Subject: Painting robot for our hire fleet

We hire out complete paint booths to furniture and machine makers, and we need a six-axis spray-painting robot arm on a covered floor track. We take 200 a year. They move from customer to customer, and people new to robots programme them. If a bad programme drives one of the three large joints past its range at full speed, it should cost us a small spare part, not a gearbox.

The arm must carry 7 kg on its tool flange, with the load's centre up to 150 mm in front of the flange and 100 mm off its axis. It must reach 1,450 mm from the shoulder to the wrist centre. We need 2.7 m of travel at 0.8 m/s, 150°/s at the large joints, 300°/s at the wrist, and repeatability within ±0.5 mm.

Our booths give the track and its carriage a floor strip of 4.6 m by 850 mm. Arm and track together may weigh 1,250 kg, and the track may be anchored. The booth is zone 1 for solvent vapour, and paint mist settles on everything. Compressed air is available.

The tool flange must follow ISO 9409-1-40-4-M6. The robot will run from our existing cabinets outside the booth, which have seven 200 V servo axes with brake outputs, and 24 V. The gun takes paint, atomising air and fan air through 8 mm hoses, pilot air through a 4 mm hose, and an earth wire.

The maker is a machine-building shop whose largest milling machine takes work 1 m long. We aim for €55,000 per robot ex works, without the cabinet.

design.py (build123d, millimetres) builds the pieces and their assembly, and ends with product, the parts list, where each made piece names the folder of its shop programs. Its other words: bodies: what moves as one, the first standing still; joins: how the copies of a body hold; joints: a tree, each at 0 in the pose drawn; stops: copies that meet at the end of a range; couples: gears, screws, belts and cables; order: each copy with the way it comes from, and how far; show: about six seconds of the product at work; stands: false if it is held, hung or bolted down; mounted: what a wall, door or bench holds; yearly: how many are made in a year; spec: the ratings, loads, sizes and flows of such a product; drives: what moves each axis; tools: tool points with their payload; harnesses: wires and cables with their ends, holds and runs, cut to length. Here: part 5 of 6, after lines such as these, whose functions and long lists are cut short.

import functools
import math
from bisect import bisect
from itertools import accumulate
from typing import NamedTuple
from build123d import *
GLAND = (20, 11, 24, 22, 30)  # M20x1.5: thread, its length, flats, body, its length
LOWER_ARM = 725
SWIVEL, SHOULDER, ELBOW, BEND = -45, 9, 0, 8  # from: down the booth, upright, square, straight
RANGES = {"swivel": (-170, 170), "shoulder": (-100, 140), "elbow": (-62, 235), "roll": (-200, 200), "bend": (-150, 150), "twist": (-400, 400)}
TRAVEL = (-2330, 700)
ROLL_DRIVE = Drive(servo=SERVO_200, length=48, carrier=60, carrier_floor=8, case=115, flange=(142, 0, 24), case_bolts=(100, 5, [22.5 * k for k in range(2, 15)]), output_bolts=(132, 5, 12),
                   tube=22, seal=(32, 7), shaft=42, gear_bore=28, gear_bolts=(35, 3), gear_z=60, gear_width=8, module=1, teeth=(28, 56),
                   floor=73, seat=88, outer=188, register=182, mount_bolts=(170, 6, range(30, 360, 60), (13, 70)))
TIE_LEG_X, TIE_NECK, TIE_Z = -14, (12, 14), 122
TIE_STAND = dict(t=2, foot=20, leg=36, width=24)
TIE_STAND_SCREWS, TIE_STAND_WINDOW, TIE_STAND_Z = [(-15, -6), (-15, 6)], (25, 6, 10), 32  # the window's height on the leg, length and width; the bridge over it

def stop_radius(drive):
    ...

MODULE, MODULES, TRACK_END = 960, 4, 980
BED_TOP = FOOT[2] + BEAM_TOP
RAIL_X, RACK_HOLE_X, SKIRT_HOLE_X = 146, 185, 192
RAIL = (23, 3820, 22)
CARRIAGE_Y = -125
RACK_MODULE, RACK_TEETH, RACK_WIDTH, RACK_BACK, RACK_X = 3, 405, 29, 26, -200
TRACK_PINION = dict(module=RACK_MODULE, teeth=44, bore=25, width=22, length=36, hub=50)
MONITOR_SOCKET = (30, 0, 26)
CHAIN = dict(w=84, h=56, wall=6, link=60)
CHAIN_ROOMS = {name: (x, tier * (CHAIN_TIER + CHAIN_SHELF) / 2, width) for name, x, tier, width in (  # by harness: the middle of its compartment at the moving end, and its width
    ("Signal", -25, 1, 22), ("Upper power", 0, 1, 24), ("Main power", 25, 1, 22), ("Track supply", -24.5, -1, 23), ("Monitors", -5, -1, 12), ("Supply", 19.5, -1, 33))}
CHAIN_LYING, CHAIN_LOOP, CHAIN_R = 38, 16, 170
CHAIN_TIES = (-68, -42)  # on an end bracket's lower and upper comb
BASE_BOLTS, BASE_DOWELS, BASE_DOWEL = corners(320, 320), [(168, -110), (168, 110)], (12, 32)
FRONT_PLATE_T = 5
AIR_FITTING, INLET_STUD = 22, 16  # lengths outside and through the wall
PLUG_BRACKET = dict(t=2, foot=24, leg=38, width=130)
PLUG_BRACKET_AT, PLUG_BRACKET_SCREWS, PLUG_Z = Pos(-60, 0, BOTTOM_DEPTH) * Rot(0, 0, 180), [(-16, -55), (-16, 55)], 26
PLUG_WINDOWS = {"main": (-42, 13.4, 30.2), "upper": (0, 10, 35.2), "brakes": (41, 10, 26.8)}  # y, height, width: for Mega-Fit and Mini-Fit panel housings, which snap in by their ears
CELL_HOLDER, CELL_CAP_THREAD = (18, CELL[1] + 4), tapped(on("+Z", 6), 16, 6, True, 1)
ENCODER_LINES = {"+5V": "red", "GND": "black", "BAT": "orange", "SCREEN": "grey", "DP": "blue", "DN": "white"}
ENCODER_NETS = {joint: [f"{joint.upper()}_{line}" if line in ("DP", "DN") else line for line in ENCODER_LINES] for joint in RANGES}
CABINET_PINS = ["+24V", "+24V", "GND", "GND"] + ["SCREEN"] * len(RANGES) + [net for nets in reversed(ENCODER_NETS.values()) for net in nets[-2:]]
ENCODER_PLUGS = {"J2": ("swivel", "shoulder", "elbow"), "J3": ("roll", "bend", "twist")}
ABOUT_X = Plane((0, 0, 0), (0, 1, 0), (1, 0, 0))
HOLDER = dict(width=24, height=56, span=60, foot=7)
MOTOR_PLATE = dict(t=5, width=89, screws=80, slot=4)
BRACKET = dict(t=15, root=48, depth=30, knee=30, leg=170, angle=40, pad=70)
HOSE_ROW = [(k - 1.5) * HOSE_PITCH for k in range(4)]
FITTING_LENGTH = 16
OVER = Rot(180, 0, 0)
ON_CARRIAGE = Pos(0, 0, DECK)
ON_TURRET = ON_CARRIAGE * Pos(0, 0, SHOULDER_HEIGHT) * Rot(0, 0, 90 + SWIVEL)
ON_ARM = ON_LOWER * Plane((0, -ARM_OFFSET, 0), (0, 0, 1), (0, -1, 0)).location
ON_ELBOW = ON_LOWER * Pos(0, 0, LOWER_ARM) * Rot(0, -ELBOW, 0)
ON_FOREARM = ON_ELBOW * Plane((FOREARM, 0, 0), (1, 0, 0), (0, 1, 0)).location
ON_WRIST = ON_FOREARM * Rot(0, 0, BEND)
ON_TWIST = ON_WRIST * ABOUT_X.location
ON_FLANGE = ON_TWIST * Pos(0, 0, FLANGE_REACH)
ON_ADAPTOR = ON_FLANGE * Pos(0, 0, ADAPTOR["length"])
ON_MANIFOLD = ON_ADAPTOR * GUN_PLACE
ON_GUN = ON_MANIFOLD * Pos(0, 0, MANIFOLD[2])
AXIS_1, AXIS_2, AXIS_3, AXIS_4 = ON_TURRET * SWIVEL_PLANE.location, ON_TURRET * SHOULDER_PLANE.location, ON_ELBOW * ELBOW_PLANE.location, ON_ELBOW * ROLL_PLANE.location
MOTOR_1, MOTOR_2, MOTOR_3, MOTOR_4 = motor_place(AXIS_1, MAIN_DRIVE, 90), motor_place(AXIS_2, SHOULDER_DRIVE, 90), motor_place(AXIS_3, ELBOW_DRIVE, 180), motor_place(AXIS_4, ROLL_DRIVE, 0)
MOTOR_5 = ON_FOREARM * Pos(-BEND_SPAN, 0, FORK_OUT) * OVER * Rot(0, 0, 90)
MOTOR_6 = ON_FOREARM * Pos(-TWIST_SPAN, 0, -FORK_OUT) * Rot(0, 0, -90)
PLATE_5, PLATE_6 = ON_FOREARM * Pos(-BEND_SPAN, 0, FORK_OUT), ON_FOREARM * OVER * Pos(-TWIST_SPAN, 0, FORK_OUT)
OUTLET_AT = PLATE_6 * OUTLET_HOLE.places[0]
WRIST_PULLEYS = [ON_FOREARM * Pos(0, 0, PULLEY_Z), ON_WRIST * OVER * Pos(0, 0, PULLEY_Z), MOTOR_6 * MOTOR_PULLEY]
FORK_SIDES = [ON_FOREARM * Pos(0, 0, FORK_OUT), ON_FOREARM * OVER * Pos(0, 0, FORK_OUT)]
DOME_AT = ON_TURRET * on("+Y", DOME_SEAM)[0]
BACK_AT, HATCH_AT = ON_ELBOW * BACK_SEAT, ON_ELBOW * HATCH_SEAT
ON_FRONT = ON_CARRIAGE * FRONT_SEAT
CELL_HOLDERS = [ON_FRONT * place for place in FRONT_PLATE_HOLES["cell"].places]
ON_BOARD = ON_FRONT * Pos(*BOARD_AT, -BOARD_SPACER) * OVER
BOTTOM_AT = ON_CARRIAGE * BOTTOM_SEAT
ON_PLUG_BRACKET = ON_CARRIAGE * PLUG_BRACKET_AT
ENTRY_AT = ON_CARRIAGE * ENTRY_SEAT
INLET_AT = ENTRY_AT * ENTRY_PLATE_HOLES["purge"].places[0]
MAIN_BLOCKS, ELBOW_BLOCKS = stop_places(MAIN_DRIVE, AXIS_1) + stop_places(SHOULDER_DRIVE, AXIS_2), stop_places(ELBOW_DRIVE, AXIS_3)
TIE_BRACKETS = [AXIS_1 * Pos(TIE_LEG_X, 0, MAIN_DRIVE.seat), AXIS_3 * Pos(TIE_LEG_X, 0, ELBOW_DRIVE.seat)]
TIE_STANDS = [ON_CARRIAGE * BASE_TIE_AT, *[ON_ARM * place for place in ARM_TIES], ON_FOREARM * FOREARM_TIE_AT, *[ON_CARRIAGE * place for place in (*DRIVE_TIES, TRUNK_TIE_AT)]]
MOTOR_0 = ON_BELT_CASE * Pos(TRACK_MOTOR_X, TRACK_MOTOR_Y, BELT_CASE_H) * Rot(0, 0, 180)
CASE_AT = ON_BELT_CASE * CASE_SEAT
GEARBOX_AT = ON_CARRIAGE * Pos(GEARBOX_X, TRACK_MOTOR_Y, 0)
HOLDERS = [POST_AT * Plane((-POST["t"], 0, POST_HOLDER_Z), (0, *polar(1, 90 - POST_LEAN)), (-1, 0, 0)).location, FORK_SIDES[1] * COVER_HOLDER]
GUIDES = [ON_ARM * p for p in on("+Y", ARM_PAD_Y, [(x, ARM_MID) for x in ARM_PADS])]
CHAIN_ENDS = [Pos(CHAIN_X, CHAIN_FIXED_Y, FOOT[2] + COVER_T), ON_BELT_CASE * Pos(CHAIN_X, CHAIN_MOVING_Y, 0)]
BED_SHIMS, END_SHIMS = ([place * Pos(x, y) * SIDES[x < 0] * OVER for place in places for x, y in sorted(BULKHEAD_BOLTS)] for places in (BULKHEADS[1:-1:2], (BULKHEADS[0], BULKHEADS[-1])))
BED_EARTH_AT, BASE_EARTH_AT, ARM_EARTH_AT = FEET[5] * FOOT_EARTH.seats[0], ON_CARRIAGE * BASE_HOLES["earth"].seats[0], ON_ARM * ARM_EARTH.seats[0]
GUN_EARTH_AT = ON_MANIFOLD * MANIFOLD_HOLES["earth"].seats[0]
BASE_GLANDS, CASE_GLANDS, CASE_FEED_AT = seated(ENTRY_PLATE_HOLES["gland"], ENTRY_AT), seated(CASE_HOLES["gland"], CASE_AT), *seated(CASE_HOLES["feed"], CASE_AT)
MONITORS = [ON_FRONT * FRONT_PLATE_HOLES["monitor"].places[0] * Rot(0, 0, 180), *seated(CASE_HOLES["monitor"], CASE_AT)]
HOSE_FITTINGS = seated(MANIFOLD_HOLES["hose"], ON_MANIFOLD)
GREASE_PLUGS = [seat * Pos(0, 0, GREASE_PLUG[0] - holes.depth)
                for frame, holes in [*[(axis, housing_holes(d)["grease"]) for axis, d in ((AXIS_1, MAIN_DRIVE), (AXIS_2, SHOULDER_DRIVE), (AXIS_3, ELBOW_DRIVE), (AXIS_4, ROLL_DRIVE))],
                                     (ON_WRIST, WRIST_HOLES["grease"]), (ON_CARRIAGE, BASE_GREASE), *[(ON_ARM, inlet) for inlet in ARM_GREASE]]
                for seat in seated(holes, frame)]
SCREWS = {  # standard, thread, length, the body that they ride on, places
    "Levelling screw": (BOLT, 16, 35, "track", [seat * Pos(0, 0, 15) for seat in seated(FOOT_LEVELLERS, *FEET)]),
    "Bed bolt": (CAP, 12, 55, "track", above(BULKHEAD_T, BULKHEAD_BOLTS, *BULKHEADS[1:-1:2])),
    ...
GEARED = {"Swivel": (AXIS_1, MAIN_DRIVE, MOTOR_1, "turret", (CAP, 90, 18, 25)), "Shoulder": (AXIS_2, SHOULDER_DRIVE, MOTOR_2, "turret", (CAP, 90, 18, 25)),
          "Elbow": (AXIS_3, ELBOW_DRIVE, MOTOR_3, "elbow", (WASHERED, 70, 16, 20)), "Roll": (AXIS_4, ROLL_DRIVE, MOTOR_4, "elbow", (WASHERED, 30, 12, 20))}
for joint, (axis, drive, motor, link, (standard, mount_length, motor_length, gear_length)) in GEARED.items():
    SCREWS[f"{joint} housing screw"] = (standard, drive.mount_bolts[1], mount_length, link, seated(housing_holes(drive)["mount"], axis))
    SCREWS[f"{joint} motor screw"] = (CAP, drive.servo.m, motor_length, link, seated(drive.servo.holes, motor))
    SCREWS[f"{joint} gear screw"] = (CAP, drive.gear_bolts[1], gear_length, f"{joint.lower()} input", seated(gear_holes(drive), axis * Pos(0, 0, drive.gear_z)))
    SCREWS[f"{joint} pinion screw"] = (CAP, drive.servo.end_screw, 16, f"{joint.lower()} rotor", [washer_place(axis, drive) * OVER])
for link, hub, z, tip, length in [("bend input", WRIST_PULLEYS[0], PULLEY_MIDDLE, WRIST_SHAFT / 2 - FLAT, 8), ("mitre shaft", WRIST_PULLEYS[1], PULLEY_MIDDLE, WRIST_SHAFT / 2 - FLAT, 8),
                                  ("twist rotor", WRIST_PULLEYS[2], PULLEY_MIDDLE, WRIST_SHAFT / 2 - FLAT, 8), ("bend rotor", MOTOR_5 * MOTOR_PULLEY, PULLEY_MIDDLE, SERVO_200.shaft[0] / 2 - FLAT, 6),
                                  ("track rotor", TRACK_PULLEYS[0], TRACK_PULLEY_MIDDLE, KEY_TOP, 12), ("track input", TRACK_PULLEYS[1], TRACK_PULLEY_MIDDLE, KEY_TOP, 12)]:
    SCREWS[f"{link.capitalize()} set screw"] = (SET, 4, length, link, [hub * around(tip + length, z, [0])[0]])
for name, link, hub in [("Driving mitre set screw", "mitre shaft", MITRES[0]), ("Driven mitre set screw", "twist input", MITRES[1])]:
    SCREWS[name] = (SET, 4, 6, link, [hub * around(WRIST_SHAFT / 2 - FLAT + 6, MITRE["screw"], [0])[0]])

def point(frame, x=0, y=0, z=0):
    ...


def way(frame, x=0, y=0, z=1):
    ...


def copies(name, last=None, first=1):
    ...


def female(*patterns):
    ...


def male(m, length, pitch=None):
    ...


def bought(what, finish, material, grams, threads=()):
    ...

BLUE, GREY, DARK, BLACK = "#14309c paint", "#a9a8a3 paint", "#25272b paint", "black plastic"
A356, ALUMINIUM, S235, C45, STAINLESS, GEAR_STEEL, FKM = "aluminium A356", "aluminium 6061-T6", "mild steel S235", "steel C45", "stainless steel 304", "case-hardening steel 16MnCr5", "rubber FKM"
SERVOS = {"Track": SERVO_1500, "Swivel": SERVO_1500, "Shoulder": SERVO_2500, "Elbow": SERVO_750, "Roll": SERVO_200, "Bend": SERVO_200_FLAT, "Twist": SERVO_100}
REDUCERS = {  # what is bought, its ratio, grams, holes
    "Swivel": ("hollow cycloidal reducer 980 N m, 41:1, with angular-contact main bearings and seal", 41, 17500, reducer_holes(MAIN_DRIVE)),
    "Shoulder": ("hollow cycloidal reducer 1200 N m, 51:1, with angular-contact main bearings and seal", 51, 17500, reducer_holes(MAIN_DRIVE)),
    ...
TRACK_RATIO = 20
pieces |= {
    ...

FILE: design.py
    "Cell holder": bought("Ex ia panel holder IP66 for the battery unit, M20x1.5", BLACK, "PA6-GF30", 12, male(20, FRONT_PLATE_T, 1.5) + female(CELL_CAP_THREAD)),
    "Holder cap": bought("sealed screw cap M16x1 of the Ex ia panel holder, with spring contact", BLACK, "PA6-GF30", 4, male(16, 5, 1)),
    "Cell": bought("Ex ia battery unit 3.6 V: primary cell LS14500, potted with a 100 ohm limiter and a 62 mA fuse", "white plastic", "steel", 20),
    "Main case seal": bought("O-ring FKM 206 x 2", "black rubber", FKM, 3.8),
    "Elbow case seal": bought("O-ring FKM 152 x 2", "black rubber", FKM, 2.8),
    "Hose fitting": bought("stainless fitting for 8 mm hose, M8x1, with inner hexagon", "stainless steel", STAINLESS, 13, male(8, 6, 1)),
    "Pilot fitting": bought("stainless fitting for 4 mm hose, M8x1, with inner hexagon", "stainless steel", STAINLESS, 9, male(8, 6, 1)),
    "Port seal": bought("O-ring FFKM 6 x 1.5", "black rubber", FKM, 0.08),  # FFKM bears the paint's solvents; it is listed as FKM
    "Conduit holder": bought("conduit holder NW 23 on a foot", "aluminium", ALUMINIUM, 90),
    "Conduit guide": bought("sliding conduit guide NW 23 on a foot", BLACK, "PA6", 60),
    "Spray gun": bought("automatic air spray gun, manifold mounted", "stainless steel", STAINLESS, 620),
}


def servo_parts(joint):
    return [f"{joint} {part}-1" for part in ("stator", "brake", "encoder", "rotor")]


def reducer_parts(joint):
    return [f"{joint} reducer {part}-1" for part in ("case", "output", "input")]


def firsts(names):
    return [name if name[-1].isdigit() else f"{name}-1" for name in names.split(", ")]


DRIVE_PARTS = {  # housing, tube, seal, gear, pinion, washer
    "Swivel": firsts("Main drive housing, Main tube, Main tube seal, Main gear, Main pinion, Main pinion washer"),
    "Shoulder": firsts("Shoulder drive housing, Main tube-2, Main tube seal-2, Main gear-2, Main pinion-2, Main pinion washer-2"),
    "Elbow": firsts("Elbow drive housing, Elbow tube, Elbow tube seal, Elbow gear, Elbow pinion, Small pinion washer"),
    "Roll": firsts("Roll housing, Roll tube, Roll tube seal, Roll gear, Roll pinion, Small pinion washer-2")}
MOTOR_SEALS = dict(zip(DRIVE_PARTS, firsts("Main motor seal, Main motor seal-2, Elbow motor seal, Roll motor seal")))
bodies = {
    "track": [],
    "carriage": copies("Guide block", 4) + copies("Shoe", 2) + copies("Cheek", 2) + copies("Cheek dowel", 2) + copies("Grease nipple", 4) + copies("Cable gland", 6) + copies("Purge monitor", 2)
    + firsts("Base dowel, Base diamond pin") + copies("Base washer", 4) + copies("Board spacer", 4) + copies("Cell holder", 2) + copies("Cell", 2) + copies("Holder cap", 2) + servo_parts("Track")[:3]
    + firsts("Carriage plate, Drive plate, Track gearbox case, Pinion guard, Guard plate, Pinion lubricator, Track belt, Belt case, Belt lid, Breather, Track motor seal, Case gasket, Motor case, Case fitting, "
             "Conduit post, Conduit holder, Chain end-2, Energy chain loop, Base, Bottom gasket, Bottom plate, Front gasket, Front plate, Entry gasket, Entry plate, "
             "Battery board, Purge inlet, Main stop pin, Stop pad, Grease plug-8, Grease port seal, Plug bracket, Tie stand, Tie stand-5, Tie stand-6, Tie stand-7, Swivel reducer output, Main tube, Output dowel"),
    "turret": copies("Main tube seal", 2) + copies("Main case seal", 2) + copies("Main stop block", 3) + copies("Grease plug", 2) + copies("Main motor seal", 2) + servo_parts("Swivel")[:3] + servo_parts("Shoulder")[:3]
    + firsts("Turret, Main drive housing, Shoulder drive housing, Dome gasket, Dome, Swivel reducer case, Shoulder reducer case, Tie bracket"),
    "lower arm": copies("Output dowel", 3, 2) + copies("Conduit guide", 2) + copies("Tie stand", 3, 2) + copies("Grease plug", 10, 9) + copies("Grease port seal", 3, 2)
    + firsts("Lower arm, Main stop pin-2, Elbow stop pin, Stop pad-2, Elbow stop pad, Shoulder gasket, Shoulder cap, Elbow gasket, Elbow cap, Shoulder reducer output, Elbow reducer output, Main tube-2, Elbow tube"),
    "elbow": copies("Elbow stop block", 2) + copies("Grease plug", 5, 3) + servo_parts("Elbow")[:3] + servo_parts("Roll")[:3]
    + firsts("Elbow housing, Elbow drive housing, Roll housing, Hatch gasket, Hatch plate, Back gasket, Back plate, Elbow reducer case, Roll reducer case, Elbow tube seal, Elbow case seal, Roll tube seal, Roll seal, Elbow motor seal, Roll motor seal, Tie bracket-2"),
    "forearm": copies("Side gasket", 2) + copies("Side cover", 2) + copies("Fork seal", 2) + servo_parts("Bend")[:3] + servo_parts("Twist")[:3]
    + firsts("Forearm, Roll reducer output, Roll tube, Bend motor plate, Twist motor plate, Purge outlet, Bend belt, Twist belt, Bend reducer case, Support bearing outer ring, Tie stand-4, Conduit holder-2"),
    "wrist": copies("Shaft bearing outer ring", 2) + copies("Grease plug", 7, 6) + firsts("Wrist body, Bend reducer output, Bend dowel, Support bearing inner ring, Trunnion, Twist reducer case, Nose cap, Nose seal"),
    "flange": copies("Hose fitting", 3) + copies("Port seal", 4) + copies("Gun dowel", 2) + copies("Gun diamond pin", 2) + firsts("Twist reducer output, Twist dowel, Tool flange, Tool dowel, Gun adaptor, Gun bracket, Manifold, Pilot fitting, Spray gun"),
    "track pinion": firsts("Track gearbox output, Track pinion, Track pinion washer"),
    "track input": firsts("Track gearbox input, Track pulley"),
    "track rotor": firsts("Track rotor, Track motor pulley"),
    "bend input": firsts("Bend reducer input, Wrist pulley"),
    "bend rotor": firsts("Bend rotor, Bend pulley"),
    "twist input": firsts("Twist reducer input, Mitre gear-2"),
    "mitre shaft": copies("Shaft bearing inner ring", 2) + copies("Shim washer", 3) + firsts("Mitre shaft, Mitre gear, Wrist pulley-2"),
    "twist rotor": firsts("Twist rotor, Wrist pulley-3"),
}
for joint, parts in DRIVE_PARTS.items():
    bodies |= {f"{joint.lower()} input": [f"{joint} reducer input-1", parts[3]], f"{joint.lower()} rotor": [f"{joint} rotor-1", *parts[4:]]}
for name, screw in SCREWS.items():
    bodies[screw[3]] += copies(name)


def hinge(name, link, frame, moves=None, pose=0):
    limits = {"range": [end - pose for end in RANGES[name]]} if name in RANGES else {}
    return {"name": name, "type": "hinge", "on": link, "moves": moves or name, "at": point(frame), "axis": way(frame), **limits}


def hard_stop(joint, zero, d, angle, block, pad):
    """zero is where the joint stands when the pad lies on the housing's x axis."""
    short = math.degrees(math.asin((d.stop.pad[0] + d.stop.block[1]) / 2 / stop_radius(d)))
    return {"joint": joint, "at": round(zero + angle - math.copysign(short, angle), 2), "between": [block, pad]}


joints = [{"name": "track", "type": "slide", "on": "track", "moves": "carriage", "at": [RAIL_X, CARRIAGE_Y, BED_TOP + RAIL[2]], "axis": [0, 1, 0], "range": list(TRAVEL)},
          hinge("swivel", "carriage", AXIS_1, "turret", SWIVEL), hinge("shoulder", "turret", AXIS_2, "lower arm", SHOULDER), hinge("elbow", "lower arm", AXIS_3 * OVER, "elbow", ELBOW),
          hinge("roll", "elbow", AXIS_4, "forearm"), hinge("bend", "forearm", ON_FOREARM, "wrist", BEND), hinge("twist", "wrist", ON_FLANGE, "flange"),
          hinge("track pinion", "carriage", GEARBOX_AT), hinge("track input", "carriage", GEARBOX_AT), hinge("track rotor", "carriage", MOTOR_0),
          hinge("bend input", "forearm", WRIST_PULLEYS[0]), hinge("bend rotor", "forearm", PLATE_5),
          hinge("twist input", "wrist", ON_TWIST), hinge("mitre shaft", "wrist", WRIST_PULLEYS[1]), hinge("twist rotor", "forearm", PLATE_6)]
couples = [{"follows": "track pinion", "drive": "track", "ratio": -360 / (math.pi * RACK_MODULE * TRACK_PINION["teeth"]), "between": ["Track pinion-1", "Rack-1"]},
           {"follows": "track input", "drive": "track pinion", "ratio": TRACK_RATIO, "between": ["Track gearbox input-1", "Track gearbox output-1"], "unit": True},
           {"follows": "track rotor", "drive": "track input", "between": ["Track motor pulley-1", "Track pulley-1"], "belt": "Track belt-1"}]
for joint, (what, ratio, *_) in REDUCERS.items():
    name = joint.lower()
    couples.append({"follows": f"{name} input", "drive": name, "ratio": ratio if name == "swivel" else -ratio, "between": [f"{joint} reducer input-1", f"{joint} reducer output-1"], "unit": True})
for joint, (axis, drive, motor, link, _) in GEARED.items():
    name = joint.lower()
    joints += [hinge(f"{name} input", link, axis), hinge(f"{name} rotor", link, motor)]
    couples.append({"follows": f"{name} rotor", "drive": f"{name} input", "ratio": -drive.teeth[1] / drive.teeth[0], "between": [DRIVE_PARTS[joint][4], DRIVE_PARTS[joint][3]]})
couples += [{"follows": "bend rotor", "drive": "bend input", "between": ["Bend pulley-1", "Wrist pulley-1"], "belt": "Bend belt-1"},
            {"follows": "mitre shaft", "drive": "twist input", "ratio": -1, "between": ["Mitre gear-1", "Mitre gear-2"]},
            {"follows": "twist rotor", "drive": "mitre shaft", "between": ["Wrist pulley-3", "Wrist pulley-2"], "belt": "Twist belt-1"}]  # it turns by the bend's angle as well

# The bed's seams are MIG fillet welds.
joins = [[f"Beam-{2 * k + i}", f"{other}-{2 * k + j}", "weld"] for k in range(MODULES) for i in (1, 2) for j in (1, 2) for other in ("Bulkhead", "Foot")]
joins += [[*firsts(pair), "press"] for pair in ("Roll seal, Roll housing", "Fork seal, Forearm", "Fork seal-2, Forearm", "Nose seal, Nose cap", "Support bearing outer ring, Forearm",
                                                "Shaft bearing outer ring, Trunnion", "Shaft bearing outer ring-2, Trunnion", "Shaft bearing inner ring, Mitre shaft", "Shaft bearing inner ring-2, Mitre shaft",
                                                "Base dowel, Carriage plate", "Base diamond pin, Carriage plate", "Cheek dowel, Carriage plate", "Cheek dowel-2, Carriage plate", "Tool dowel, Tool flange", "Twist dowel, Tool flange",
                                                "Output dowel, Swivel reducer output", "Output dowel-2, Shoulder reducer output", "Output dowel-3, Elbow reducer output", "Bend dowel, Wrist body",
                                                "Main stop pin, Base", "Main stop pin-2, Lower arm", "Elbow stop pin, Lower arm", "Stop pad, Main stop pin", "Stop pad-2, Main stop pin-2", "Elbow stop pad, Elbow stop pin")]
joins += [[dowel, "Gun bracket-1", "press"] for dowel in copies("Gun dowel", 2) + copies("Gun diamond pin", 2)]
joins += [[f"Bed dowel-{2 * k - i}", f"Bulkhead-{2 * k}", "press"] for k in range(1, MODULES) for i in (1, 0)]
for joint, (housing, tube, seal, *_) in DRIVE_PARTS.items():
    joins += [[tube, f"{joint} reducer output-1", "press"], [seal, housing, "press"]]


def put(what, frame=None, travel=60):
    """A step of the assembly; it comes down the frame's z, or up it if travel is below 0."""
    names = what if isinstance(what, list) else [what] if what[0] == "@" else firsts(what)
    return {"put": names} | ({} if frame is None else {"from": way(frame, z=travel), "travel": abs(travel)})


def screw_in(name, last=None, first=1):
    return put(copies(name, last, first), SCREWS[name][4][first - 1], SCREWS[name][2] + 10)


def group(name, *steps):
    return {"group": name, "steps": list(steps)}


def shut(cover, its_gasket, frame, travel=60):
    name = f"{cover.lower()} with gasket"
    return [group(name, put(cover), put(its_gasket, frame, -20)), put(f"@{name}", frame, travel)]


def motor_group(joint):
    axis, (*_, wheel, washer) = GEARED[joint][0], DRIVE_PARTS[joint]
    return group(f"{joint} motor", put(servo_parts(joint)), put(MOTOR_SEALS[joint], axis, -50), put(wheel, axis, -50), put(washer, axis, -20), screw_in(f"{joint} pinion screw"))


def fit_motor(joint, travel=70):
    return put(f"@{joint} motor", GEARED[joint][0], travel), screw_in(f"{joint} motor screw")


def shim(name, places):
    """The packs slide over the slack bolts, two from each side."""
    return [put(copies(name, k + 2, k + 1), places[k] * ABOUT_X.location, 180) for k in range(0, len(places), 2)]


def grease_plugs(*numbers):
    return [put(f"Grease plug-{k}", GREASE_PLUGS[k - 1], 20) for k in numbers]


def stop_blocks(size, places, *numbers):
    return [step for k in numbers for step in (put(f"{size} stop block-{k}", places[k - 1], 20), screw_in(f"{size} stop screw", 2 * k, 2 * k - 1))]


def drive_group(joint, number, o_ring, *more):
    axis, (housing, tube, seal, wheel, *_) = GEARED[joint][0], DRIVE_PARTS[joint]
    return [group(f"{joint} reducer", put(reducer_parts(joint)), put(tube, axis, -130), put(f"Output dowel-{number}", axis, -30), put(wheel, axis), screw_in(f"{joint} gear screw"),
                  {"put": [o_ring], "in_place": "opened"}),
            group(f"{joint} drive", put(housing), put(seal, axis, -100), put(f"@{joint} reducer", axis, -120), screw_in(f"{joint} case screw"), *grease_plugs(number), *more)]


UP, FAR, WALL = Pos(), Rot(-90, 0, 0), Rot(0, -90, 0)
order = [
    *[group(f"bed module {k}", put(f"Bulkhead-{2 * k - 1}"), put(copies("Beam", 2 * k, 2 * k - 1), FAR, -60), put(f"Bulkhead-{2 * k}", FAR, -60), put(copies("Foot", 2 * k, 2 * k - 1), UP, -60)) for k in range(1, MODULES + 1)],
    put("@bed module 1"), *[put(f"@bed module {k}", FAR, -60) for k in range(2, MODULES + 1)],
    # The modules are set in line by a straightedge on their ribs, and to their pitch by a gauge in their rail holes; then the gaps are shimmed and the bolts drawn up.
    screw_in("Levelling screw"), screw_in("Bed earth screw"), put(copies("Bed dowel", 2 * MODULES - 2), FAR, 40), screw_in("Bed bolt"),
    *shim("Bed shim", BED_SHIMS), put(copies("Bed nut", 4 * MODULES - 4), FAR, -30),
    put(copies("Cover carrier", 2 * MODULES), UP), *[screw_in("Carrier screw", 2 * k + 2, 2 * k + 1) for k in range(2 * MODULES)],
    put(copies("Rail", 2), UP, 40), screw_in("Rail screw"), put("Rack", WALL), screw_in("Rack screw"),  # both are clamped against the ribs while their screws are tightened
    put("Guide block-1, Guide block-3", FAR, 1420), put("Guide block-2, Guide block-4", FAR, 950),
    group("far end", put("End plate"), put(copies("Track buffer", 2), FAR, -30)), put("@far end", FAR, 100), screw_in("End plate bolt", 4),
    group("near end", put("End plate-2"), put(copies("Track buffer", 4, 3), FAR, 30)), put("@near end", FAR, -100), screw_in("End plate bolt", 8, 5), *shim("End shim", END_SHIMS),
    put(copies("Rack cover", MODULES), UP, 30), screw_in("Rack cover screw"), put(copies("Rack skirt", MODULES), WALL), screw_in("Rack skirt screw"), put(copies("Skirt", MODULES), WALL, -120), screw_in("Skirt screw"),
    *[{"put": [shoe], "path": [[0, 0, 5], [x, 0, 0]]} for shoe, x in zip(copies("Shoe", 2), (250, -250))], screw_in("Block screw"), put(copies("Grease nipple", 2), WALL, -20), put(copies("Grease nipple", 4, 3), WALL, 20),
    put(copies("Top cover", MODULES), UP), screw_in("Top cover screw"),
    group("chain trough", put("Trough-3"), put("Chain end", UP), screw_in("Fixed chain screw"), put(copies("Chain nut", 2), UP, -20)),
    put("@chain trough", UP), put(copies("Trough", 2), UP), screw_in("Trough screw"),
    put(copies("Cheek", 2), UP), put("Carriage plate", UP), put(copies("Cheek dowel", 2), UP, 90), screw_in("Carriage screw"), put("Base dowel, Base diamond pin", UP),
    # The motors of axes 1 and 2 go on at the bench; in service they come out through the dome's opening, with the links left together.
    *[motor_group(joint) for joint in GEARED],
    *drive_group("Swivel", 1, "Main case seal-1", *fit_motor("Swivel"), put("Tie bracket", UP), screw_in("Swivel bracket screw"), *stop_blocks("Main", MAIN_BLOCKS, 1)),
    *drive_group("Shoulder", 2, "Main case seal-2", *fit_motor("Shoulder"), *stop_blocks("Main", MAIN_BLOCKS, 2, 3)),
    group("turret", put("Turret"), put("@Swivel drive", UP, -200), screw_in("Swivel housing screw"), put("@Shoulder drive", AXIS_2, -100), screw_in("Shoulder housing screw")),
    group("bottom plate", put("Bottom plate"), put("Plug bracket", UP), screw_in("Plug bracket screw"), put("Tie stand-7", UP), screw_in("Trunk tie screw")),
    group("base", put("Base"), put("Main stop pin", UP), put("Stop pad", UP), put("Grease port seal", UP), *grease_plugs(8), put("Tie stand", UP, -100), screw_in("Base tie screw"),
          put("@turret", UP, 120), screw_in("Swivel output screw"), put("Bottom gasket", BOTTOM_AT), put("@bottom plate", BOTTOM_AT), screw_in("Bottom plate screw"), screw_in("Base earth screw")),
    put("@base", UP, 300), *[{"put": [f"{name}-{k}"], "path": [[0, 0, 50], [x, 0, 0]]} for name in ("Base washer", "Base bolt") for k, (x, y) in enumerate(BASE_BOLTS, 1)],
    *[screw_in("Eye plug", k, k) for k in (1, 2, 3)],
    group("lower arm", put("Lower arm"), put("Main stop pin-2, Elbow stop pin", ON_ARM, -60), put("Stop pad-2, Elbow stop pad", ON_ARM, -45), put(copies("Grease port seal", 3, 2), ON_ARM, -40), *grease_plugs(9, 10),
          put(copies("Conduit guide", 2), GUIDES[0]), screw_in("Arm holder screw"), screw_in("Arm boss screw"), screw_in("Arm earth screw")),
    put("@lower arm", ON_ARM), screw_in("Shoulder output screw"),
    *drive_group("Elbow", 3, "Elbow case seal-1", put("Tie bracket-2", AXIS_3), screw_in("Elbow bracket screw"), *stop_blocks("Elbow", ELBOW_BLOCKS, 1, 2)),
    group("elbow", put("Elbow housing"), put("@Elbow drive", AXIS_3, -180), screw_in("Elbow housing screw")),
    put("@elbow", AXIS_3), screw_in("Elbow output screw"), put(copies("Tie stand", 3, 2), ON_ARM, 80), screw_in("Arm tie screw"), *fit_motor("Elbow", 230),
    group("trunnion", put("Trunnion"), put("Shaft bearing outer ring, Shaft bearing inner ring", ON_WRIST, 30), put("Shaft bearing outer ring-2, Shaft bearing inner ring-2", ON_WRIST, -30), put("Mitre shaft", ON_WRIST, 80),
          put("Shim washer-2", ON_WRIST, 30), put("Shim washer-3", ON_WRIST, 30), put("Mitre gear", ON_WRIST, 30), screw_in("Driving mitre set screw"), put("Shim washer", ON_WRIST, -30), put("Wrist pulley-2", ON_WRIST, -30), screw_in("Mitre shaft set screw")),
    group("twist reducer", put(reducer_parts("Twist")), put("Mitre gear-2", ON_TWIST, -30), screw_in("Driven mitre set screw")),
    # No pin is pressed through a wrist reducer's bearing: the flange takes both of its pins on the bench, and the wrist body its own in the fork, on an anvil through the trunnion's bore.
    group("tool flange", put("Tool flange"), put("Twist dowel", ON_TWIST, -20), put("Tool dowel", ON_TWIST, 20)),
    group("nose cap", put("Nose cap"), put("Nose seal", ON_TWIST, 20)),
    group("roll reducer", put(reducer_parts("Roll")), put("Roll tube", AXIS_4, -100), put("Roll gear", AXIS_4), screw_in("Roll gear screw")),
    group("roll housing", put("Roll housing"), put("Roll tube seal", AXIS_4, -100), put("Roll seal", AXIS_4, -30), *grease_plugs(4, 5)),
    group("forearm", put("Forearm"), put("Fork seal", FORK_SIDES[1], 30), put("Fork seal-2", FORK_SIDES[0], 30), put("Support bearing outer ring, Support bearing inner ring", FORK_SIDES[1], 30), put("Wrist body", ON_TWIST, 140),
          put("Bend dowel", FORK_SIDES[0], 40), put(reducer_parts("Bend"), FORK_SIDES[0]), screw_in("Bend case screw"), screw_in("Bend output screw"), put("@trunnion", FORK_SIDES[1], 80), screw_in("Trunnion screw"),
          put("@twist reducer", ON_TWIST, 80), put("@nose cap", ON_TWIST), screw_in("Nose cap screw"), put("@tool flange", ON_TWIST), screw_in("Tool flange screw"), *grease_plugs(6, 7),
          put("Wrist pulley", FORK_SIDES[0]), screw_in("Bend input set screw"), put("Tie stand-4", FORK_SIDES[0]), screw_in("Forearm tie screw"),
          put("@roll reducer", AXIS_4), screw_in("Roll output screw"), put("@roll housing", AXIS_4, 110), screw_in("Roll case screw"), *fit_motor("Roll", 60)),
    put("@forearm", AXIS_4, -140), *[{"put": [f"Roll housing screw-{k}"], "path": [[70 * v for v in way(AXIS_4, z=-1)], [40 * v for v in way(AXIS_4, *p, 0)]]} for k, p in enumerate(ROLL_DRIVE.mount_points, 1)],
    group("bend motor", put("Bend motor plate"), put(servo_parts("Bend"), MOTOR_5), screw_in("Bend motor screw"), put("Bend pulley", PLATE_5), screw_in("Bend rotor set screw")),
    group("twist motor", put("Twist motor plate"), put(servo_parts("Twist"), MOTOR_6), screw_in("Twist motor screw"), put("Wrist pulley-3", PLATE_6), screw_in("Twist rotor set screw")),
    put("@bend motor", PLATE_5, 130), put("@twist motor", PLATE_6, 130), {"put": ["Bend belt-1", "Twist belt-1"], "in_place": "threaded"}, screw_in("Bend plate screw"), screw_in("Twist plate screw"),
    put("Purge outlet", OUTLET_AT, 20),
    group("entry plate", put("Entry plate"), put(copies("Cable gland", 4), ENTRY_AT, 20), put("Purge inlet", ENTRY_AT, 30)),
    put("Entry gasket", ENTRY_AT, 30), put("@entry plate", ENTRY_AT), screw_in("Entry plate screw"),
    group("front plate", put("Front plate"), put(copies("Board spacer", 4), ON_BOARD, 20), put("Battery board", ON_BOARD), screw_in("Board screw"), put("Purge monitor", ON_FRONT),
          put(copies("Cell holder", 2), ON_FRONT, 80)),
    put("Front gasket", ON_FRONT, 30), put("@front plate", ON_FRONT, 70), screw_in("Front plate screw"), put(copies("Cell", 2), ON_FRONT, 75), put(copies("Holder cap", 2), ON_FRONT, 20),
    *shut("Dome", "Dome gasket", DOME_AT, 80), screw_in("Dome screw"),
    *shut("Shoulder cap", "Shoulder gasket", ON_ARM), *shut("Elbow cap", "Elbow gasket", ON_ARM), screw_in("Hub cap screw"),
    put("Hatch gasket", HATCH_AT), put("Hatch plate", HATCH_AT), screw_in("Hatch screw"), put("Back gasket", BACK_AT), put("Back plate", BACK_AT), screw_in("Back plate screw"),
    *shut("Side cover", "Side gasket", FORK_SIDES[0]), screw_in("Left cover screw"), *shut("Side cover-2", "Side gasket-2", FORK_SIDES[1]), screw_in("Right cover screw"),
    put("Conduit holder-2", HOLDERS[1]), screw_in("Forearm holder screw"),
    group("manifold", put("Manifold"), put(copies("Hose fitting", 3) + ["Pilot fitting-1"], HOSE_FITTINGS[0], 20), screw_in("Gun earth screw")),
    group("gun bracket", put("Gun bracket"), put("Gun dowel, Gun diamond pin", ON_FLANGE, -20), put("Gun dowel-2, Gun diamond pin-2", ON_MANIFOLD, 20)),
    group("gun mount", put("Gun adaptor"), put("@gun bracket", ON_FLANGE), screw_in("Gun bracket screw")),
    put("@gun mount", ON_FLANGE), screw_in("Gun adaptor screw"), put("@manifold", ON_MANIFOLD), screw_in("Manifold screw"), put(copies("Port seal", 4), ON_GUN, 20), put("Spray gun", ON_GUN), screw_in("Gun screw"),
    group("track motor", put(servo_parts("Track")), put("Track motor seal", UP, -50), put("Track motor pulley", UP, -50), screw_in("Track rotor set screw")),
    group("track drive", put("Drive plate"), put("Track gearbox case, Track gearbox input, Track gearbox output", UP, -60), screw_in("Gearbox screw"),
          put("Pinion guard", UP, -60), screw_in("Guard screw"), put("Track pinion", UP, -60), put("Track pinion washer", UP, -20), screw_in("Track pinion screw"),
          put("Guard plate", UP, -20), screw_in("Guard plate screw"), put("Pinion lubricator", FAR, 20), put("Track pulley", UP), screw_in("Track input set screw")),
    put("@track drive", WALL, 260), screw_in("Drive plate screw"),
    group("belt drive", put("Belt case"), put("Breather", FAR, -20), put("@track motor", UP), screw_in("Track motor screw")),
    put("@belt drive", UP), {"put": ["Track belt-1"], "in_place": "threaded"}, screw_in("Belt case screw"),  # the belt hangs between the motor pulley's flanges as the case goes on; it is laid on the other pulley with the case slid in
    put("Belt lid", UP, 20), screw_in("Belt lid screw"),
    group("motor case", put("Motor case"), put("Purge monitor-2", WALL, 30), put(copies("Cable gland", 6, 5) + ["Case fitting-1"], WALL, 30)),
    put("Case gasket", UP, 200), put("@motor case", UP, 200), screw_in("Motor case screw"),
    put("Chain end-2", UP), screw_in("Moving chain screw"), {"put": ["Energy chain run-1", "Energy chain loop-1"], "in_place": "opened"},
    put("Conduit post", UP), screw_in("Post screw"), put("Conduit holder", HOLDERS[0], 30), screw_in("Post holder screw"), put(copies("Tie stand", 6, 5), UP), screw_in("Drive tie screw"),
]

# ================================================================ wiring
# The cabinet stands outside the booth: three-phase 200 V, 2.5 kVA, seven servo drives. Its lines arrive at the fixed end of the energy chain.
#   Motors, 200 V from their own drives, rated / peak A: track and swivel 9.3 / 28, shoulder 15.8 / 47, elbow 4.4 / 14, roll and bend 1.6 / 5, twist 0.9 / 2.8.
#   Brakes, 24 V from each drive's brake output, 0.5 A at most; they close without current.
#     The arm's motors have two screened cables and its brakes a third; the track's have one screened cable.
#   Every cable enters a purged room through a potted gland, which earths its screen; its cores run on to plugs inside, so that no live contact lies in the booth's air.
#   Encoders, one screened RS-485 pair each and 24 V 0.15 A by the signal cable. The battery board steps that down to 5 V 0.6 A, 2 % at most under; the farthest encoder gets 4.83 V or more.
#     Two Ex ia battery units keep them counting, each behind its own potted limiter (36 mA on a short) and three blocking diodes; nothing else is live while the purge is off.
#     Each screen runs through from the encoder's case to the cabinet, and the board's screws bond it to the base. The track's encoder has its own cable, and its cell in the cabinet.
#   Stop chain, two channels: the cabinet's stop buttons, the booth's doors and, in each channel, one pressure switch of each purge monitor, on its own pair and isolating barrier.
#     It cuts the drives and the encoders' supply, and lets the brakes close. They come on again only after both flow switches have stayed closed for the purge time.
#   Earth: 6 mm2 from the cabinet to the earth screws of the bed and the base, 2.5 mm2 through the conduit to the gun's manifold; a core to each motor's frame, and so to its link, and one to the lower arm.
#   Purge air: through the base's inlet and a hose in the arm harness to the forearm; it flows back through the cable tubes to the base's monitor. The track motor's case has its own feed and monitor.
#   Paint, atomising air, fan air and pilot air: through the conduit to the gun. Over their 7.6 m, 300 Nl/min of air lose 1.3 bar, and 300 ml/min of paint 0.6 bar.
MOTORS = {  # place, plug, phase wire, brake wire, rated amps, cable
    "Swivel": (MOTOR_1, "Mega-Fit 2x3", 16, 16, 9.3, "main"), "Shoulder": (MOTOR_2, "Mega-Fit 2x3", 12, 16, 15.8, "main"), "Elbow": (MOTOR_3, "Mini-Fit 2x3", 18, 22, 4.4, "upper"),
    "Roll": (MOTOR_4, "Micro-Fit 2x3", 22, 22, 1.6, "upper"), "Bend": (MOTOR_5, "Micro-Fit 2x3", 22, 22, 1.6, "upper"), "Twist": (MOTOR_6, "Micro-Fit 2x3", 22, 22, 0.9, "upper")}
POWER_CABLES = {  # kind, diameter, latching plug pair in the plug bracket
    "main": ("9-core screened chain cable 600 V", 13, "Mega-Fit 2x5"), "upper": ("16-core screened chain cable 600 V", 12, "Mini-Fit 2x8"), "brakes": ("12-core chain cable", 9, "Mini-Fit 2x6")}
POWER_LINES = [("U", "red"), ("V", "white"), ("W", "blue"), ("PE", "green-yellow"), ("BRAKE", "brown"), ("BRAKE_0V", "black")]
MONITOR_LINES = [("A", "white"), ("A_BACK", "brown"), ("B", "green"), ("B_BACK", "yellow"), ("FLOW", "grey"), ("FLOW_BACK", "pink")]
GUN_LINES = {"paint": ("grey conductive PTFE hose 8x6", 8), "atomising air": ("grey PU hose 8x6", 8), "fan air": ("grey PU hose 8x6", 8), "pilot air": ("grey PU hose 4x2.5", 4)}
ENCODER_CABLE = {"kind": "6x0.08 screened twisted robot cable", "d": 3.2}  # the fourth is the screen's drain wire
ENCODER_CORES = [colour + " 0.14 mm2" * (line in ("+5V", "GND")) for line, colour in ENCODER_LINES.items()]
CHAIN_GAUGE = {9.3: 14}  # by rated amps: in the long chain cables these phases are a size thicker than in the arm
BRAKE_AMPS, ENCODER_AMPS, BOARD_AMPS = 0.5, 0.1, 0.15


def end(copy, by, frame, at=(0, 0, 0), out=(0, 0, 1), **more):
    return {"on": copy, "by": by, "at": point(frame, *at), "out": way(frame, *out), "row": way(frame, 1, 0, 0), **more}


def lug(screw, frame, out):
    return end(f"{screw}-1", f"ring M{SCREWS[screw][1]}", frame, out=out) | {"row": way(frame)}


def hold(kind, copy, frame, at, along):
    return {kind: copy, "at": point(frame, *at), "along": way(frame, *along)}


def led(frame, *points):
    return [point(frame, *p) for p in points]


def pins(frame, z, points):
    return {str(k): point(frame, *p, z) for k, p in enumerate(points, 1)}


def grid(columns, rows, pitch):
    return [((i - (columns - 1) / 2) * pitch, (j - (rows - 1) / 2) * pitch) for i in range(columns) for j in range(rows)]


def motor_ends(joint, place, plug):
    return {f"{joint} power": end(f"{joint} brake-1", plug, place, SERVOS[joint].power_socket, (0, 1, 0), keyed="each branch reaches only its own motor"),
            f"{joint} encoder": end(f"{joint} encoder-1", "JST PA 6", place, SERVOS[joint].encoder_socket, (0, 1, 0), keyed="each branch reaches only its own motor")}


def line_amps(line, rated):
    return rated if line in "UVW" else 0 if line == "PE" else BRAKE_AMPS


def inside(gland, columns, rows, pitch):
    """Where a cable's cores leave the potting of its gland."""
    place = (BASE_GLANDS + CASE_GLANDS)[gland - 1]
    return end(f"Cable gland-{gland}", "lead", place, (0, 0, -GLAND[1]), (0, 0, -1), pins=pins(place, -GLAND[1], grid(columns, rows, pitch)))


def plug_half(cable, side):
    return end("Plug bracket-1", POWER_CABLES[cable][2], ON_PLUG_BRACKET * Pos(-PLUG_BRACKET["t"] / 2, PLUG_WINDOWS[cable][0], PLUG_Z) * ABOUT_X.location, out=(0, 0, -side))


# The arm harness is snapped into the plug bracket and tied on the bottom plate before that goes on; its branches wait in the front window until they are pulled through.
ON_THE_BENCH = {"after": "Trunk tie screw-2"}
arm_ends = {**{cable: plug_half(cable, 1) | {"mates": f"{cable.capitalize()} tail.plug", **ON_THE_BENCH} for cable in POWER_CABLES},
            **{ref: {"board": "Battery board-1", "ref": ref, "fitted_in_place": True} for ref in ENCODER_PLUGS},
            "earth": lug("Arm earth screw", ARM_EARTH_AT, (1, 0, 0)), "purge inlet": end("Purge inlet-1", "fitting", INLET_AT, (0, 0, -INLET_STUD), (0, 0, -1)),
            "purge outlet": end("Purge outlet-1", "fitting", OUTLET_AT, (0, 0, -MOTOR_PLATE["t"]), (0, 0, -1))}
arm_wires, cores = [], {cable: [] for cable in POWER_CABLES}  # net, gauge, colour, amps
arm_cables = [{"kind": "PU hose 4x2.5", "d": 4, "from": "purge inlet", "to": "purge outlet"}]


def power_wire(cable, net, to, gauge, colour, amps, chain_gauge=None):
    cores[cable].append((net, chain_gauge or gauge, colour, amps))
    arm_wires.append([net, f"{cable}.{len(cores[cable])}", to, f"AWG{gauge} PTFE flex 600 V {colour}", amps])


for joint, (place, plug, phase, brake, amps, cable) in MOTORS.items():
    arm_ends |= motor_ends(joint, place, plug)
    for pin, (line, colour) in enumerate(POWER_LINES, 1):
        power_wire(cable if pin < 5 else "brakes", f"{joint.upper()}_{line}", f"{joint} power.{pin}", phase if pin < 5 else brake, colour, line_amps(line, amps), CHAIN_GAUGE.get(amps) if pin < 5 else None)
power_wire("main", "ARM_PE", "earth.1", 16, "green-yellow", 0)
for ref, served in ENCODER_PLUGS.items():
    arm_cables += [ENCODER_CABLE | {"from": ref, "to": f"{joint.capitalize()} encoder",
                                    "cores": [[net, str(len(ENCODER_LINES) * k + pin), str(pin), colour, ENCODER_AMPS] for pin, (net, colour) in enumerate(zip(ENCODER_NETS[joint], ENCODER_CORES), 1)]}
                   for k, joint in enumerate(served)]
ON_LEG = ON_ADAPTOR * Pos(0, 0, BRACKET["knee"]) * Rot(0, BRACKET["angle"], 0)
CONDUIT, EARTH_WIRE = "conduit 23", "6 mm2 flex green-yellow"
TRACK_AMPS = MOTORS["Swivel"][4]
TRACK_CORES = [(f"TRACK_{line}", 16 if "BRAKE" in line else CHAIN_GAUGE[TRACK_AMPS], colour, line_amps(line, TRACK_AMPS)) for line, colour in POWER_LINES]
GLAND_CABLES = [*POWER_CABLES, "signal", "track power", "track encoder"]
CABINET_TAIL = 100
EARLY_TIES = {"base": {"after": "Base tie screw-2"}, "forearm": {"after": "Forearm tie screw-2"}}


def gland_ends(*cables):
    return {cable: end(f"Cable gland-{k + 1}", "mould", (BASE_GLANDS + CASE_GLANDS)[k], (0, 0, GLAND[4])) for k, cable in enumerate(GLAND_CABLES) if cable in cables}


def power_cable(cable):
    kind, d, plug = POWER_CABLES[cable]
    return {"kind": kind, "d": d, "to": cable, "cores": [[net, net, str(pin), f"{colour} AWG{gauge}", amps] for pin, (net, gauge, colour, amps) in enumerate(cores[cable], 1)]}


def chained(name, ends, runs, cables, holds=None, nearer=0, **more):
    """The lines from the cabinet that lie side by side in one compartment of the energy chain. They are tied to the combs at both its ends; thin ones lie so much nearer to them."""
    x, tier, width = CHAIN_ROOMS[name]
    fixed, moving = (Vector(x, CHAIN_TIES[k * tier > 0], CHAIN["h"] / 2 + k * (tier + math.copysign(nearer, tier))) for k in (-1, 1))
    length = (CHAIN_LYING + CHAIN_LOOP + 1) * CHAIN["link"] - sum(CHAIN_TIES) + round(math.pi * tier)
    return {"name": name, "ends": {"cabinet": {"by": "open", "at": point(CHAIN_ENDS[0], x, fixed.Y - CABINET_TAIL, fixed.Z), "out": [0, 1, 0]}, **ends},
            "holds": {"bed": hold("tie", "Chain end-1", CHAIN_ENDS[0], fixed, (0, 1, 0)), "carriage": hold("tie", "Chain end-2", CHAIN_ENDS[1], moving, (0, 1, 0)), **(holds or {})},
            "runs": [["cabinet", CABINET_TAIL, "bed"], {"via": ["bed", length, "carriage"], "chain": True}, *runs], "cables": [{"from": "cabinet", **cable} for cable in cables], **more}


harnesses = [
    # Through each hollow joint the fine-stranded wires lie loose and greased, with no braid, so that each twists by itself. They are tied untwisted with the joint in the middle of its range.
    {"name": "Arm", "after": "Twist plate screw-1", "ends": arm_ends, "wires": arm_wires, "cables": arm_cables,

     "holds": {"trunk": hold("tie", "Tie stand-7", TIE_STANDS[6], (-TIE_STAND["t"] - 7, 0, TIE_STAND_Z), (0, 1, 0)) | ON_THE_BENCH,
               **{name: hold("tie", f"Tie stand-{k + 1}", TIE_STANDS[k], (-TIE_STAND["t"] - r, 0, TIE_STAND_Z), (0, 1, 0)) | EARLY_TIES.get(name, {})
                  for k, (name, r) in enumerate((("base", 10), ("arm root", 6), ("arm top", 6), ("forearm", 4.5)))},
               "turret": hold("tie", "Tie bracket-1", TIE_BRACKETS[0], (10, 0, TIE_Z), (0, 0, 1)),
               "elbow": hold("tie", "Tie bracket-2", TIE_BRACKETS[1], (6, 0, TIE_Z), (0, 0, 1))},
     "runs": [*[[cable, length, "trunk"] for cable, length in zip(POWER_CABLES, (90, 78, 90))],
              {"via": ["trunk", 280, *led(ON_CARRIAGE, (78, -36, 48), (58, -110, 48), (28, -140, 48), (2, -118, 51)), "base"], "cover": "braid"},
              ["J2", 160, *led(ON_CARRIAGE, (-25, -160, 78), (-10, -140, 92), (-20, -125, 62)), "base"],
              ["J3", 175, *led(ON_CARRIAGE, (20, -166, 80), (40, -150, 96), (16, -138, 70)), "base"],
              ["purge inlet", 290, *led(ON_CARRIAGE, (-85, -34, 68), (-50, -66, 54), (-48, -128, 46), (-22, -146, 48)), "base"],
              ["base", 385, *led(ON_CARRIAGE, (0, -25, 62), (0, 0, 120), (0, 0, 250)), "turret"],
              ["turret", 150, *led(ON_TURRET, (-6, 12, -45), (0, 42, -55), (2, 30, -88)), "Swivel power"],
              ["turret", 65, "Swivel encoder"],
              {"via": ["turret", 125, *led(ON_TURRET, (-4, 20, -32), (0, 50, -12)), "Shoulder power"], "cover": "braid"},
              ["turret", 180, *led(ON_TURRET, (-14, 25, -32), (-6, 80, -8)), "Shoulder encoder"],
              ["turret", 366, *led(ON_TURRET, (-4, -14, -24), (0, -55, 0), (0, -120, 0), (0, -215, 0)), *led(ON_ARM, (14, 0, 62)), "arm root"],
              ["arm root", 140, *led(ON_ARM, (44, 22, 72), (44, 58, 62)), "earth"],
              {"via": ["arm root", 610, "arm top"], "cover": "braid"},
              ["arm top", 315, *led(ON_ARM, (LOWER_ARM - 12, 0, 66), (LOWER_ARM, 0, 25), (LOWER_ARM, 0, -75)), "elbow"],
              ["elbow", 160, *led(ON_ELBOW, (6, 44, -14), (-10, 36, -48), (-42, 6, -68)), "Elbow power"],
              ["elbow", 150, *led(ON_ELBOW, (4, 46, -14), (-14, 46, -44), (-44, 32, -64)), "Elbow encoder"],
              ["elbow", 115, *led(ON_ELBOW, (20, 52, 10), (48, 58, 32)), "Roll power"],
              ["elbow", 110, *led(ON_ELBOW, (6, 46, 14), (16, 60, 34)), "Roll encoder"],
              ["elbow", 485, *led(ON_ELBOW, (26, 48, -8), (52, 34, -14), (70, 6, -8), (110, 0, -1), (150, 0, 0), (245, 0, 0)), "forearm"],
              ["forearm", 135, *led(ON_FOREARM, (-266, -38, 16), (-276, -38, -12), (-298, -30, -32)), "purge outlet"],
              ["forearm", 85, *led(ON_FOREARM, (-258, -22, 24)), "Twist power"],
              ["forearm", 125, *led(ON_FOREARM, (-252, -20, 35)), "Twist encoder"],
              ["forearm", 105, *led(ON_FOREARM, (-268, -30, 14), (-266, -14, -10)), "Bend power"],
              ["forearm", 140, *led(ON_FOREARM, (-262, -36, 10), (-270, -24, -26)), "Bend encoder"]]},
    *[{"name": f"{cable.capitalize()} tail", "after": "Purge inlet-1", "ends": {"gland": inside(gland, *pattern), "plug": plug_half(cable, -1) | {"mates": f"Arm.{cable}", "fitted_in_place": True}},
       "runs": [["gland", length, "plug"]], "wires": [[net, f"gland.{pin}", f"plug.{pin}", f"AWG{gauge} PTFE flex 600 V {colour}", amps] for pin, (net, gauge, colour, amps) in enumerate(cores[cable], 1)]}
      for gland, (cable, pattern, length) in enumerate(zip(POWER_CABLES, ((3, 3, 3.8), (4, 4, 2.4), (4, 3, 2.4)), (125, 128, 132)), 1)],
    {"name": "Signal link", "after": "Purge inlet-1",
     "ends": {"gland": inside(4, 5, 5, 2), "board": {"board": "Battery board-1", "ref": "J1", "fitted_in_place": True}},
     "runs": [{"via": ["gland", 230, *led(ON_CARRIAGE, (-85, -56, 76), (-48, -78, 84), (-36, -135, 88)), "board"], "cover": "ties"}],
     "wires": [[net, f"gland.{pin}", f"board.{pin}", f"AWG22 {'black' if net == 'GND' else 'red'}", BOARD_AMPS / 2] for pin, net in enumerate(CABINET_PINS[:4], 1)],
     "cables": [{"kind": "3x0.14 screened twisted cable", "d": 2.6, "from": "gland", "to": "board",  # a pair and its drain wire
                 "cores": [[net, *[str(CABINET_PINS.index(net) + 1 + k * (net == "SCREEN"))] * 2, ENCODER_LINES[line], 0.02] for net, line in zip(nets[-3:], ("SCREEN", "DP", "DN"))]}
                for k, nets in enumerate(ENCODER_NETS.values())]},
    *[{"name": f"Cell {k}", "after": "Cell holder-2",
       "ends": {"holder": end(f"Cell holder-{k}", "lead", CELL_HOLDERS[k - 1], (0, 0, -CELL_HOLDER[1]), (0, 0, -1), pitch=3), "board": {"board": "Battery board-1", "ref": f"BT{k}", "keyed": "either holder may take either socket"}},
       "runs": [["holder", length, *led(ON_CARRIAGE, *points), "board"]], "wires": [[f"CELL{k}", "holder.1", "board.1", "AWG26 red", 0.01], ["GND", "holder.2", "board.2", "AWG26 black", 0.01]]}
      for k, length, points in ((1, 125, [(52, -128, 66), (16, -146, 78)]), (2, 115, [(52, -130, 96), (18, -148, 104)]))],
    {"name": "Bed earth",
     "ends": {"cabinet": {"by": "open", "at": point(BED_EARTH_AT, -70, -70, -10), "out": way(BED_EARTH_AT, 1, 1, 0)}, "bed": lug("Bed earth screw", BED_EARTH_AT, (-1, -1, 0))},
     "runs": [["cabinet", 90, "bed"]], "wires": [["PE", "cabinet.1", "bed.1", EARTH_WIRE, 0]]},
    {"name": "Track motor power", "after": "Track motor screw-1",
     "ends": {"motor": motor_ends("Track", MOTOR_0, "Mega-Fit 2x3")["Track power"], "gland": inside(5, 3, 2, 3)},
     "runs": [["gland", 135, *led(CASE_AT, (-40, -42, 50), (-30, -62, 70), (-12, -66, 100)), "motor"]],
     "wires": [[net, f"gland.{pin}", f"motor.{pin}", f"AWG{gauge} PTFE flex 600 V {colour}", amps] for pin, (net, gauge, colour, amps) in enumerate(TRACK_CORES, 1)]},
    {"name": "Track motor encoder", "after": "Track motor screw-1",
     "ends": {"motor": motor_ends("Track", MOTOR_0, "Mega-Fit 2x3")["Track encoder"], "gland": inside(6, 3, 2, 2)},
     "runs": [["gland", 150, *led(CASE_AT, (-42, -40, 100), (-38, -52, 155), (0, -56, 160)), "motor"]],
     "cables": [{"kind": "6x0.25 screened twisted cable", "d": 4, "from": "gland", "to": "motor",  # the track encoder's cable without its outer sheath
                 "cores": [[f"TRACK_{line}", str(pin), str(pin), colour, ENCODER_AMPS] for pin, (line, colour) in enumerate(ENCODER_LINES.items(), 1)]}]},
    chained("Main power", gland_ends("main") | {"earth": lug("Base earth screw", BASE_EARTH_AT, (1, 0, 0))},
            [["carriage", 255, [-262, 160, 408], [-256, 84, 420], "main"], ["carriage", 230, [-236, 180, 426], [-176, 150, 464], "earth"]],
            [power_cable("main")], wires=[["PE", "cabinet.PE", "earth.1", EARTH_WIRE, 0]]),
    chained("Upper power", gland_ends("upper", "brakes"),
            [["carriage", 300, [-282, 150, 408], [-270, 56, 420], "upper"], ["carriage", 350, [-292, 140, 412], [-286, 26, 422], "brakes"]],
            [power_cable("upper"), power_cable("brakes")]),
    chained("Signal", gland_ends("signal") | {"purge air": end("Purge inlet-1", "fitting", INLET_AT, (0, 0, AIR_FITTING))},
            [["carriage", 415, [-312, 130, 420], [-312, 30, 428], [-280, -42, 424], "signal"], ["carriage", 370, [-296, 140, 438], [-262, 10, 446], "purge air"]],
            [{"kind": "22x0.14 chain cable with screened twisted pairs", "d": 11, "to": "signal",
              "cores": [[net, f"S{pin}", str(pin), {"+24V": "red AWG22", "GND": "black AWG22"}.get(net, "white"), BOARD_AMPS / 2 if pin < 5 else 0.02] for pin, net in enumerate(CABINET_PINS, 1)]},
             {"kind": "PU hose 8x6", "d": 8, "to": "purge air"}]),
    chained("Track supply", gland_ends("track power", "track encoder") | {"case feed": end("Case fitting-1", "fitting", CASE_FEED_AT, (0, 0, AIR_FITTING))},
            [{"via": ["carriage", 435, "drive"], "cover": "spiral"}, ["drive", 280, [-316, -345, 425], "track power"], ["drive", 290, [-310, -340, 455], "track encoder"], ["drive", 295, [-320, -350, 412], "case feed"]],
            [{"kind": "6-core screened chain cable 600 V", "d": 10, "to": "track power",
              "cores": [[net, f"T{pin}", str(pin), f"{colour} AWG{gauge}", amps] for pin, (net, gauge, colour, amps) in enumerate(TRACK_CORES, 1)]},
             {"kind": "6x0.25 screened twisted chain cable", "d": 5.5, "to": "track encoder",
              "cores": [[f"TRACK_{line}", f"E{pin}", str(pin), colour, ENCODER_AMPS] for pin, (line, colour) in enumerate(ENCODER_LINES.items(), 1)]},
             {"kind": "PU hose 6x4", "d": 6, "to": "case feed"}],
            {"drive": hold("tie", "Tie stand-5", TIE_STANDS[4], (-TIE_STAND["t"] - 8.5, 0, TIE_STAND_Z), (0, 1, 0))}),
    chained("Monitors", {f"{room} monitor": end(f"Purge monitor-{k + 1}", "M12 8", MONITORS[k] * Pos(MONITOR_SOCKET) * ABOUT_X.location, keyed="each cable reaches only its own monitor") for k, room in enumerate(("arm", "case"))},
            [["carriage", 400, "drive"], ["drive", 285, [-288, -250, 440], [-236, -262, 520], "case monitor"], ["drive", 385, [-276, -246, 410], [-200, -258, 420], [-90, -246, 470], "arm monitor"]],
            [{"kind": "blue 6x0.25 twisted chain cable", "d": 5.5, "to": f"{room} monitor",
              "cores": [[*[f"{room.upper()}_PURGE_{line}"] * 2, str(pin), colour, 0.01] for pin, (line, colour) in enumerate(MONITOR_LINES, 1)]} for room in ("arm", "case")],
            {"drive": hold("tie", "Tie stand-6", TIE_STANDS[5], (-TIE_STAND["t"] - 5, 0, TIE_STAND_Z), (0, 1, 0))}, nearer=4.5),
    # From the forearm's holder to the gun the hoses hang loose, with no wrap, so that each twists by itself; the loop has the length to wind round the nose as the flange turns.
    chained("Supply", {"gun earth": lug("Gun earth screw", GUN_EARTH_AT, (-1, 0, 0)),
                       **{line: end(fitting, "fitting", place, (0, 0, FITTING_LENGTH)) for line, fitting, place in zip(GUN_LINES, copies("Hose fitting", 3) + ["Pilot fitting-1"], HOSE_FITTINGS)}},
            [["carriage", 35, "mouth"],
             {"via": ["mouth", 440, [-264, 60, 380], [-268, -80, 390], [-252, -156, 440], "post"], "cover": CONDUIT},
             {"via": ["post", 2590, [-200, -205, 595], [-135, -335, 665], [-35, -530, 680], [85, -645, 675], [145, -575, 712], [115, -425, 788], [85, -315, 895],
                      *[point(guide, x, 0, HOLDER["height"]) for guide in GUIDES for x in (-50, 0, 50)],  # it slides in the lower arm's two guides
                      *led(ON_ELBOW, (-185, -236, -15), (-208, -225, 75), (-165, -195, 155), (-62, -170, 158), (52, -160, 128), (225, -150, 45)), "forearm"], "cover": CONDUIT},
             ["forearm", 1000, *led(ON_FOREARM, (-200, 60, -185), (-110, 150, -265), (15, 150, -250), (60, 80, -150)), "gun"],
             *[["gun", 150, point(ON_LEG, 78, y, 112), line] for line, y in zip(GUN_LINES, HOSE_ROW[::-1])],
             ["gun", 140, point(ON_LEG, 42, -16, 110), "gun earth"]],
            [{"kind": kind, "d": d, "to": line} for line, (kind, d) in GUN_LINES.items()],
            {"mouth": {"at": point(CHAIN_ENDS[1], CHAIN_ROOMS["Supply"][0], CHAIN_TIES[0] - 35, 17), "along": [0, 1, 0]}, "gun": hold("tie", "Gun bracket-1", ON_LEG, (30, 0, 40), (0, 0, 1)),
             **{name: hold("by", f"Conduit holder-{k + 1}", HOLDERS[k], (0, 0, HOLDER["height"]), (1, 0, 0)) for k, name in enumerate(("post", "forearm"))}},
            wires=[["GUN_PE", "cabinet.GUN_PE", "gun earth.1", "2.5 mm2 flex green-yellow", 0]]),
]
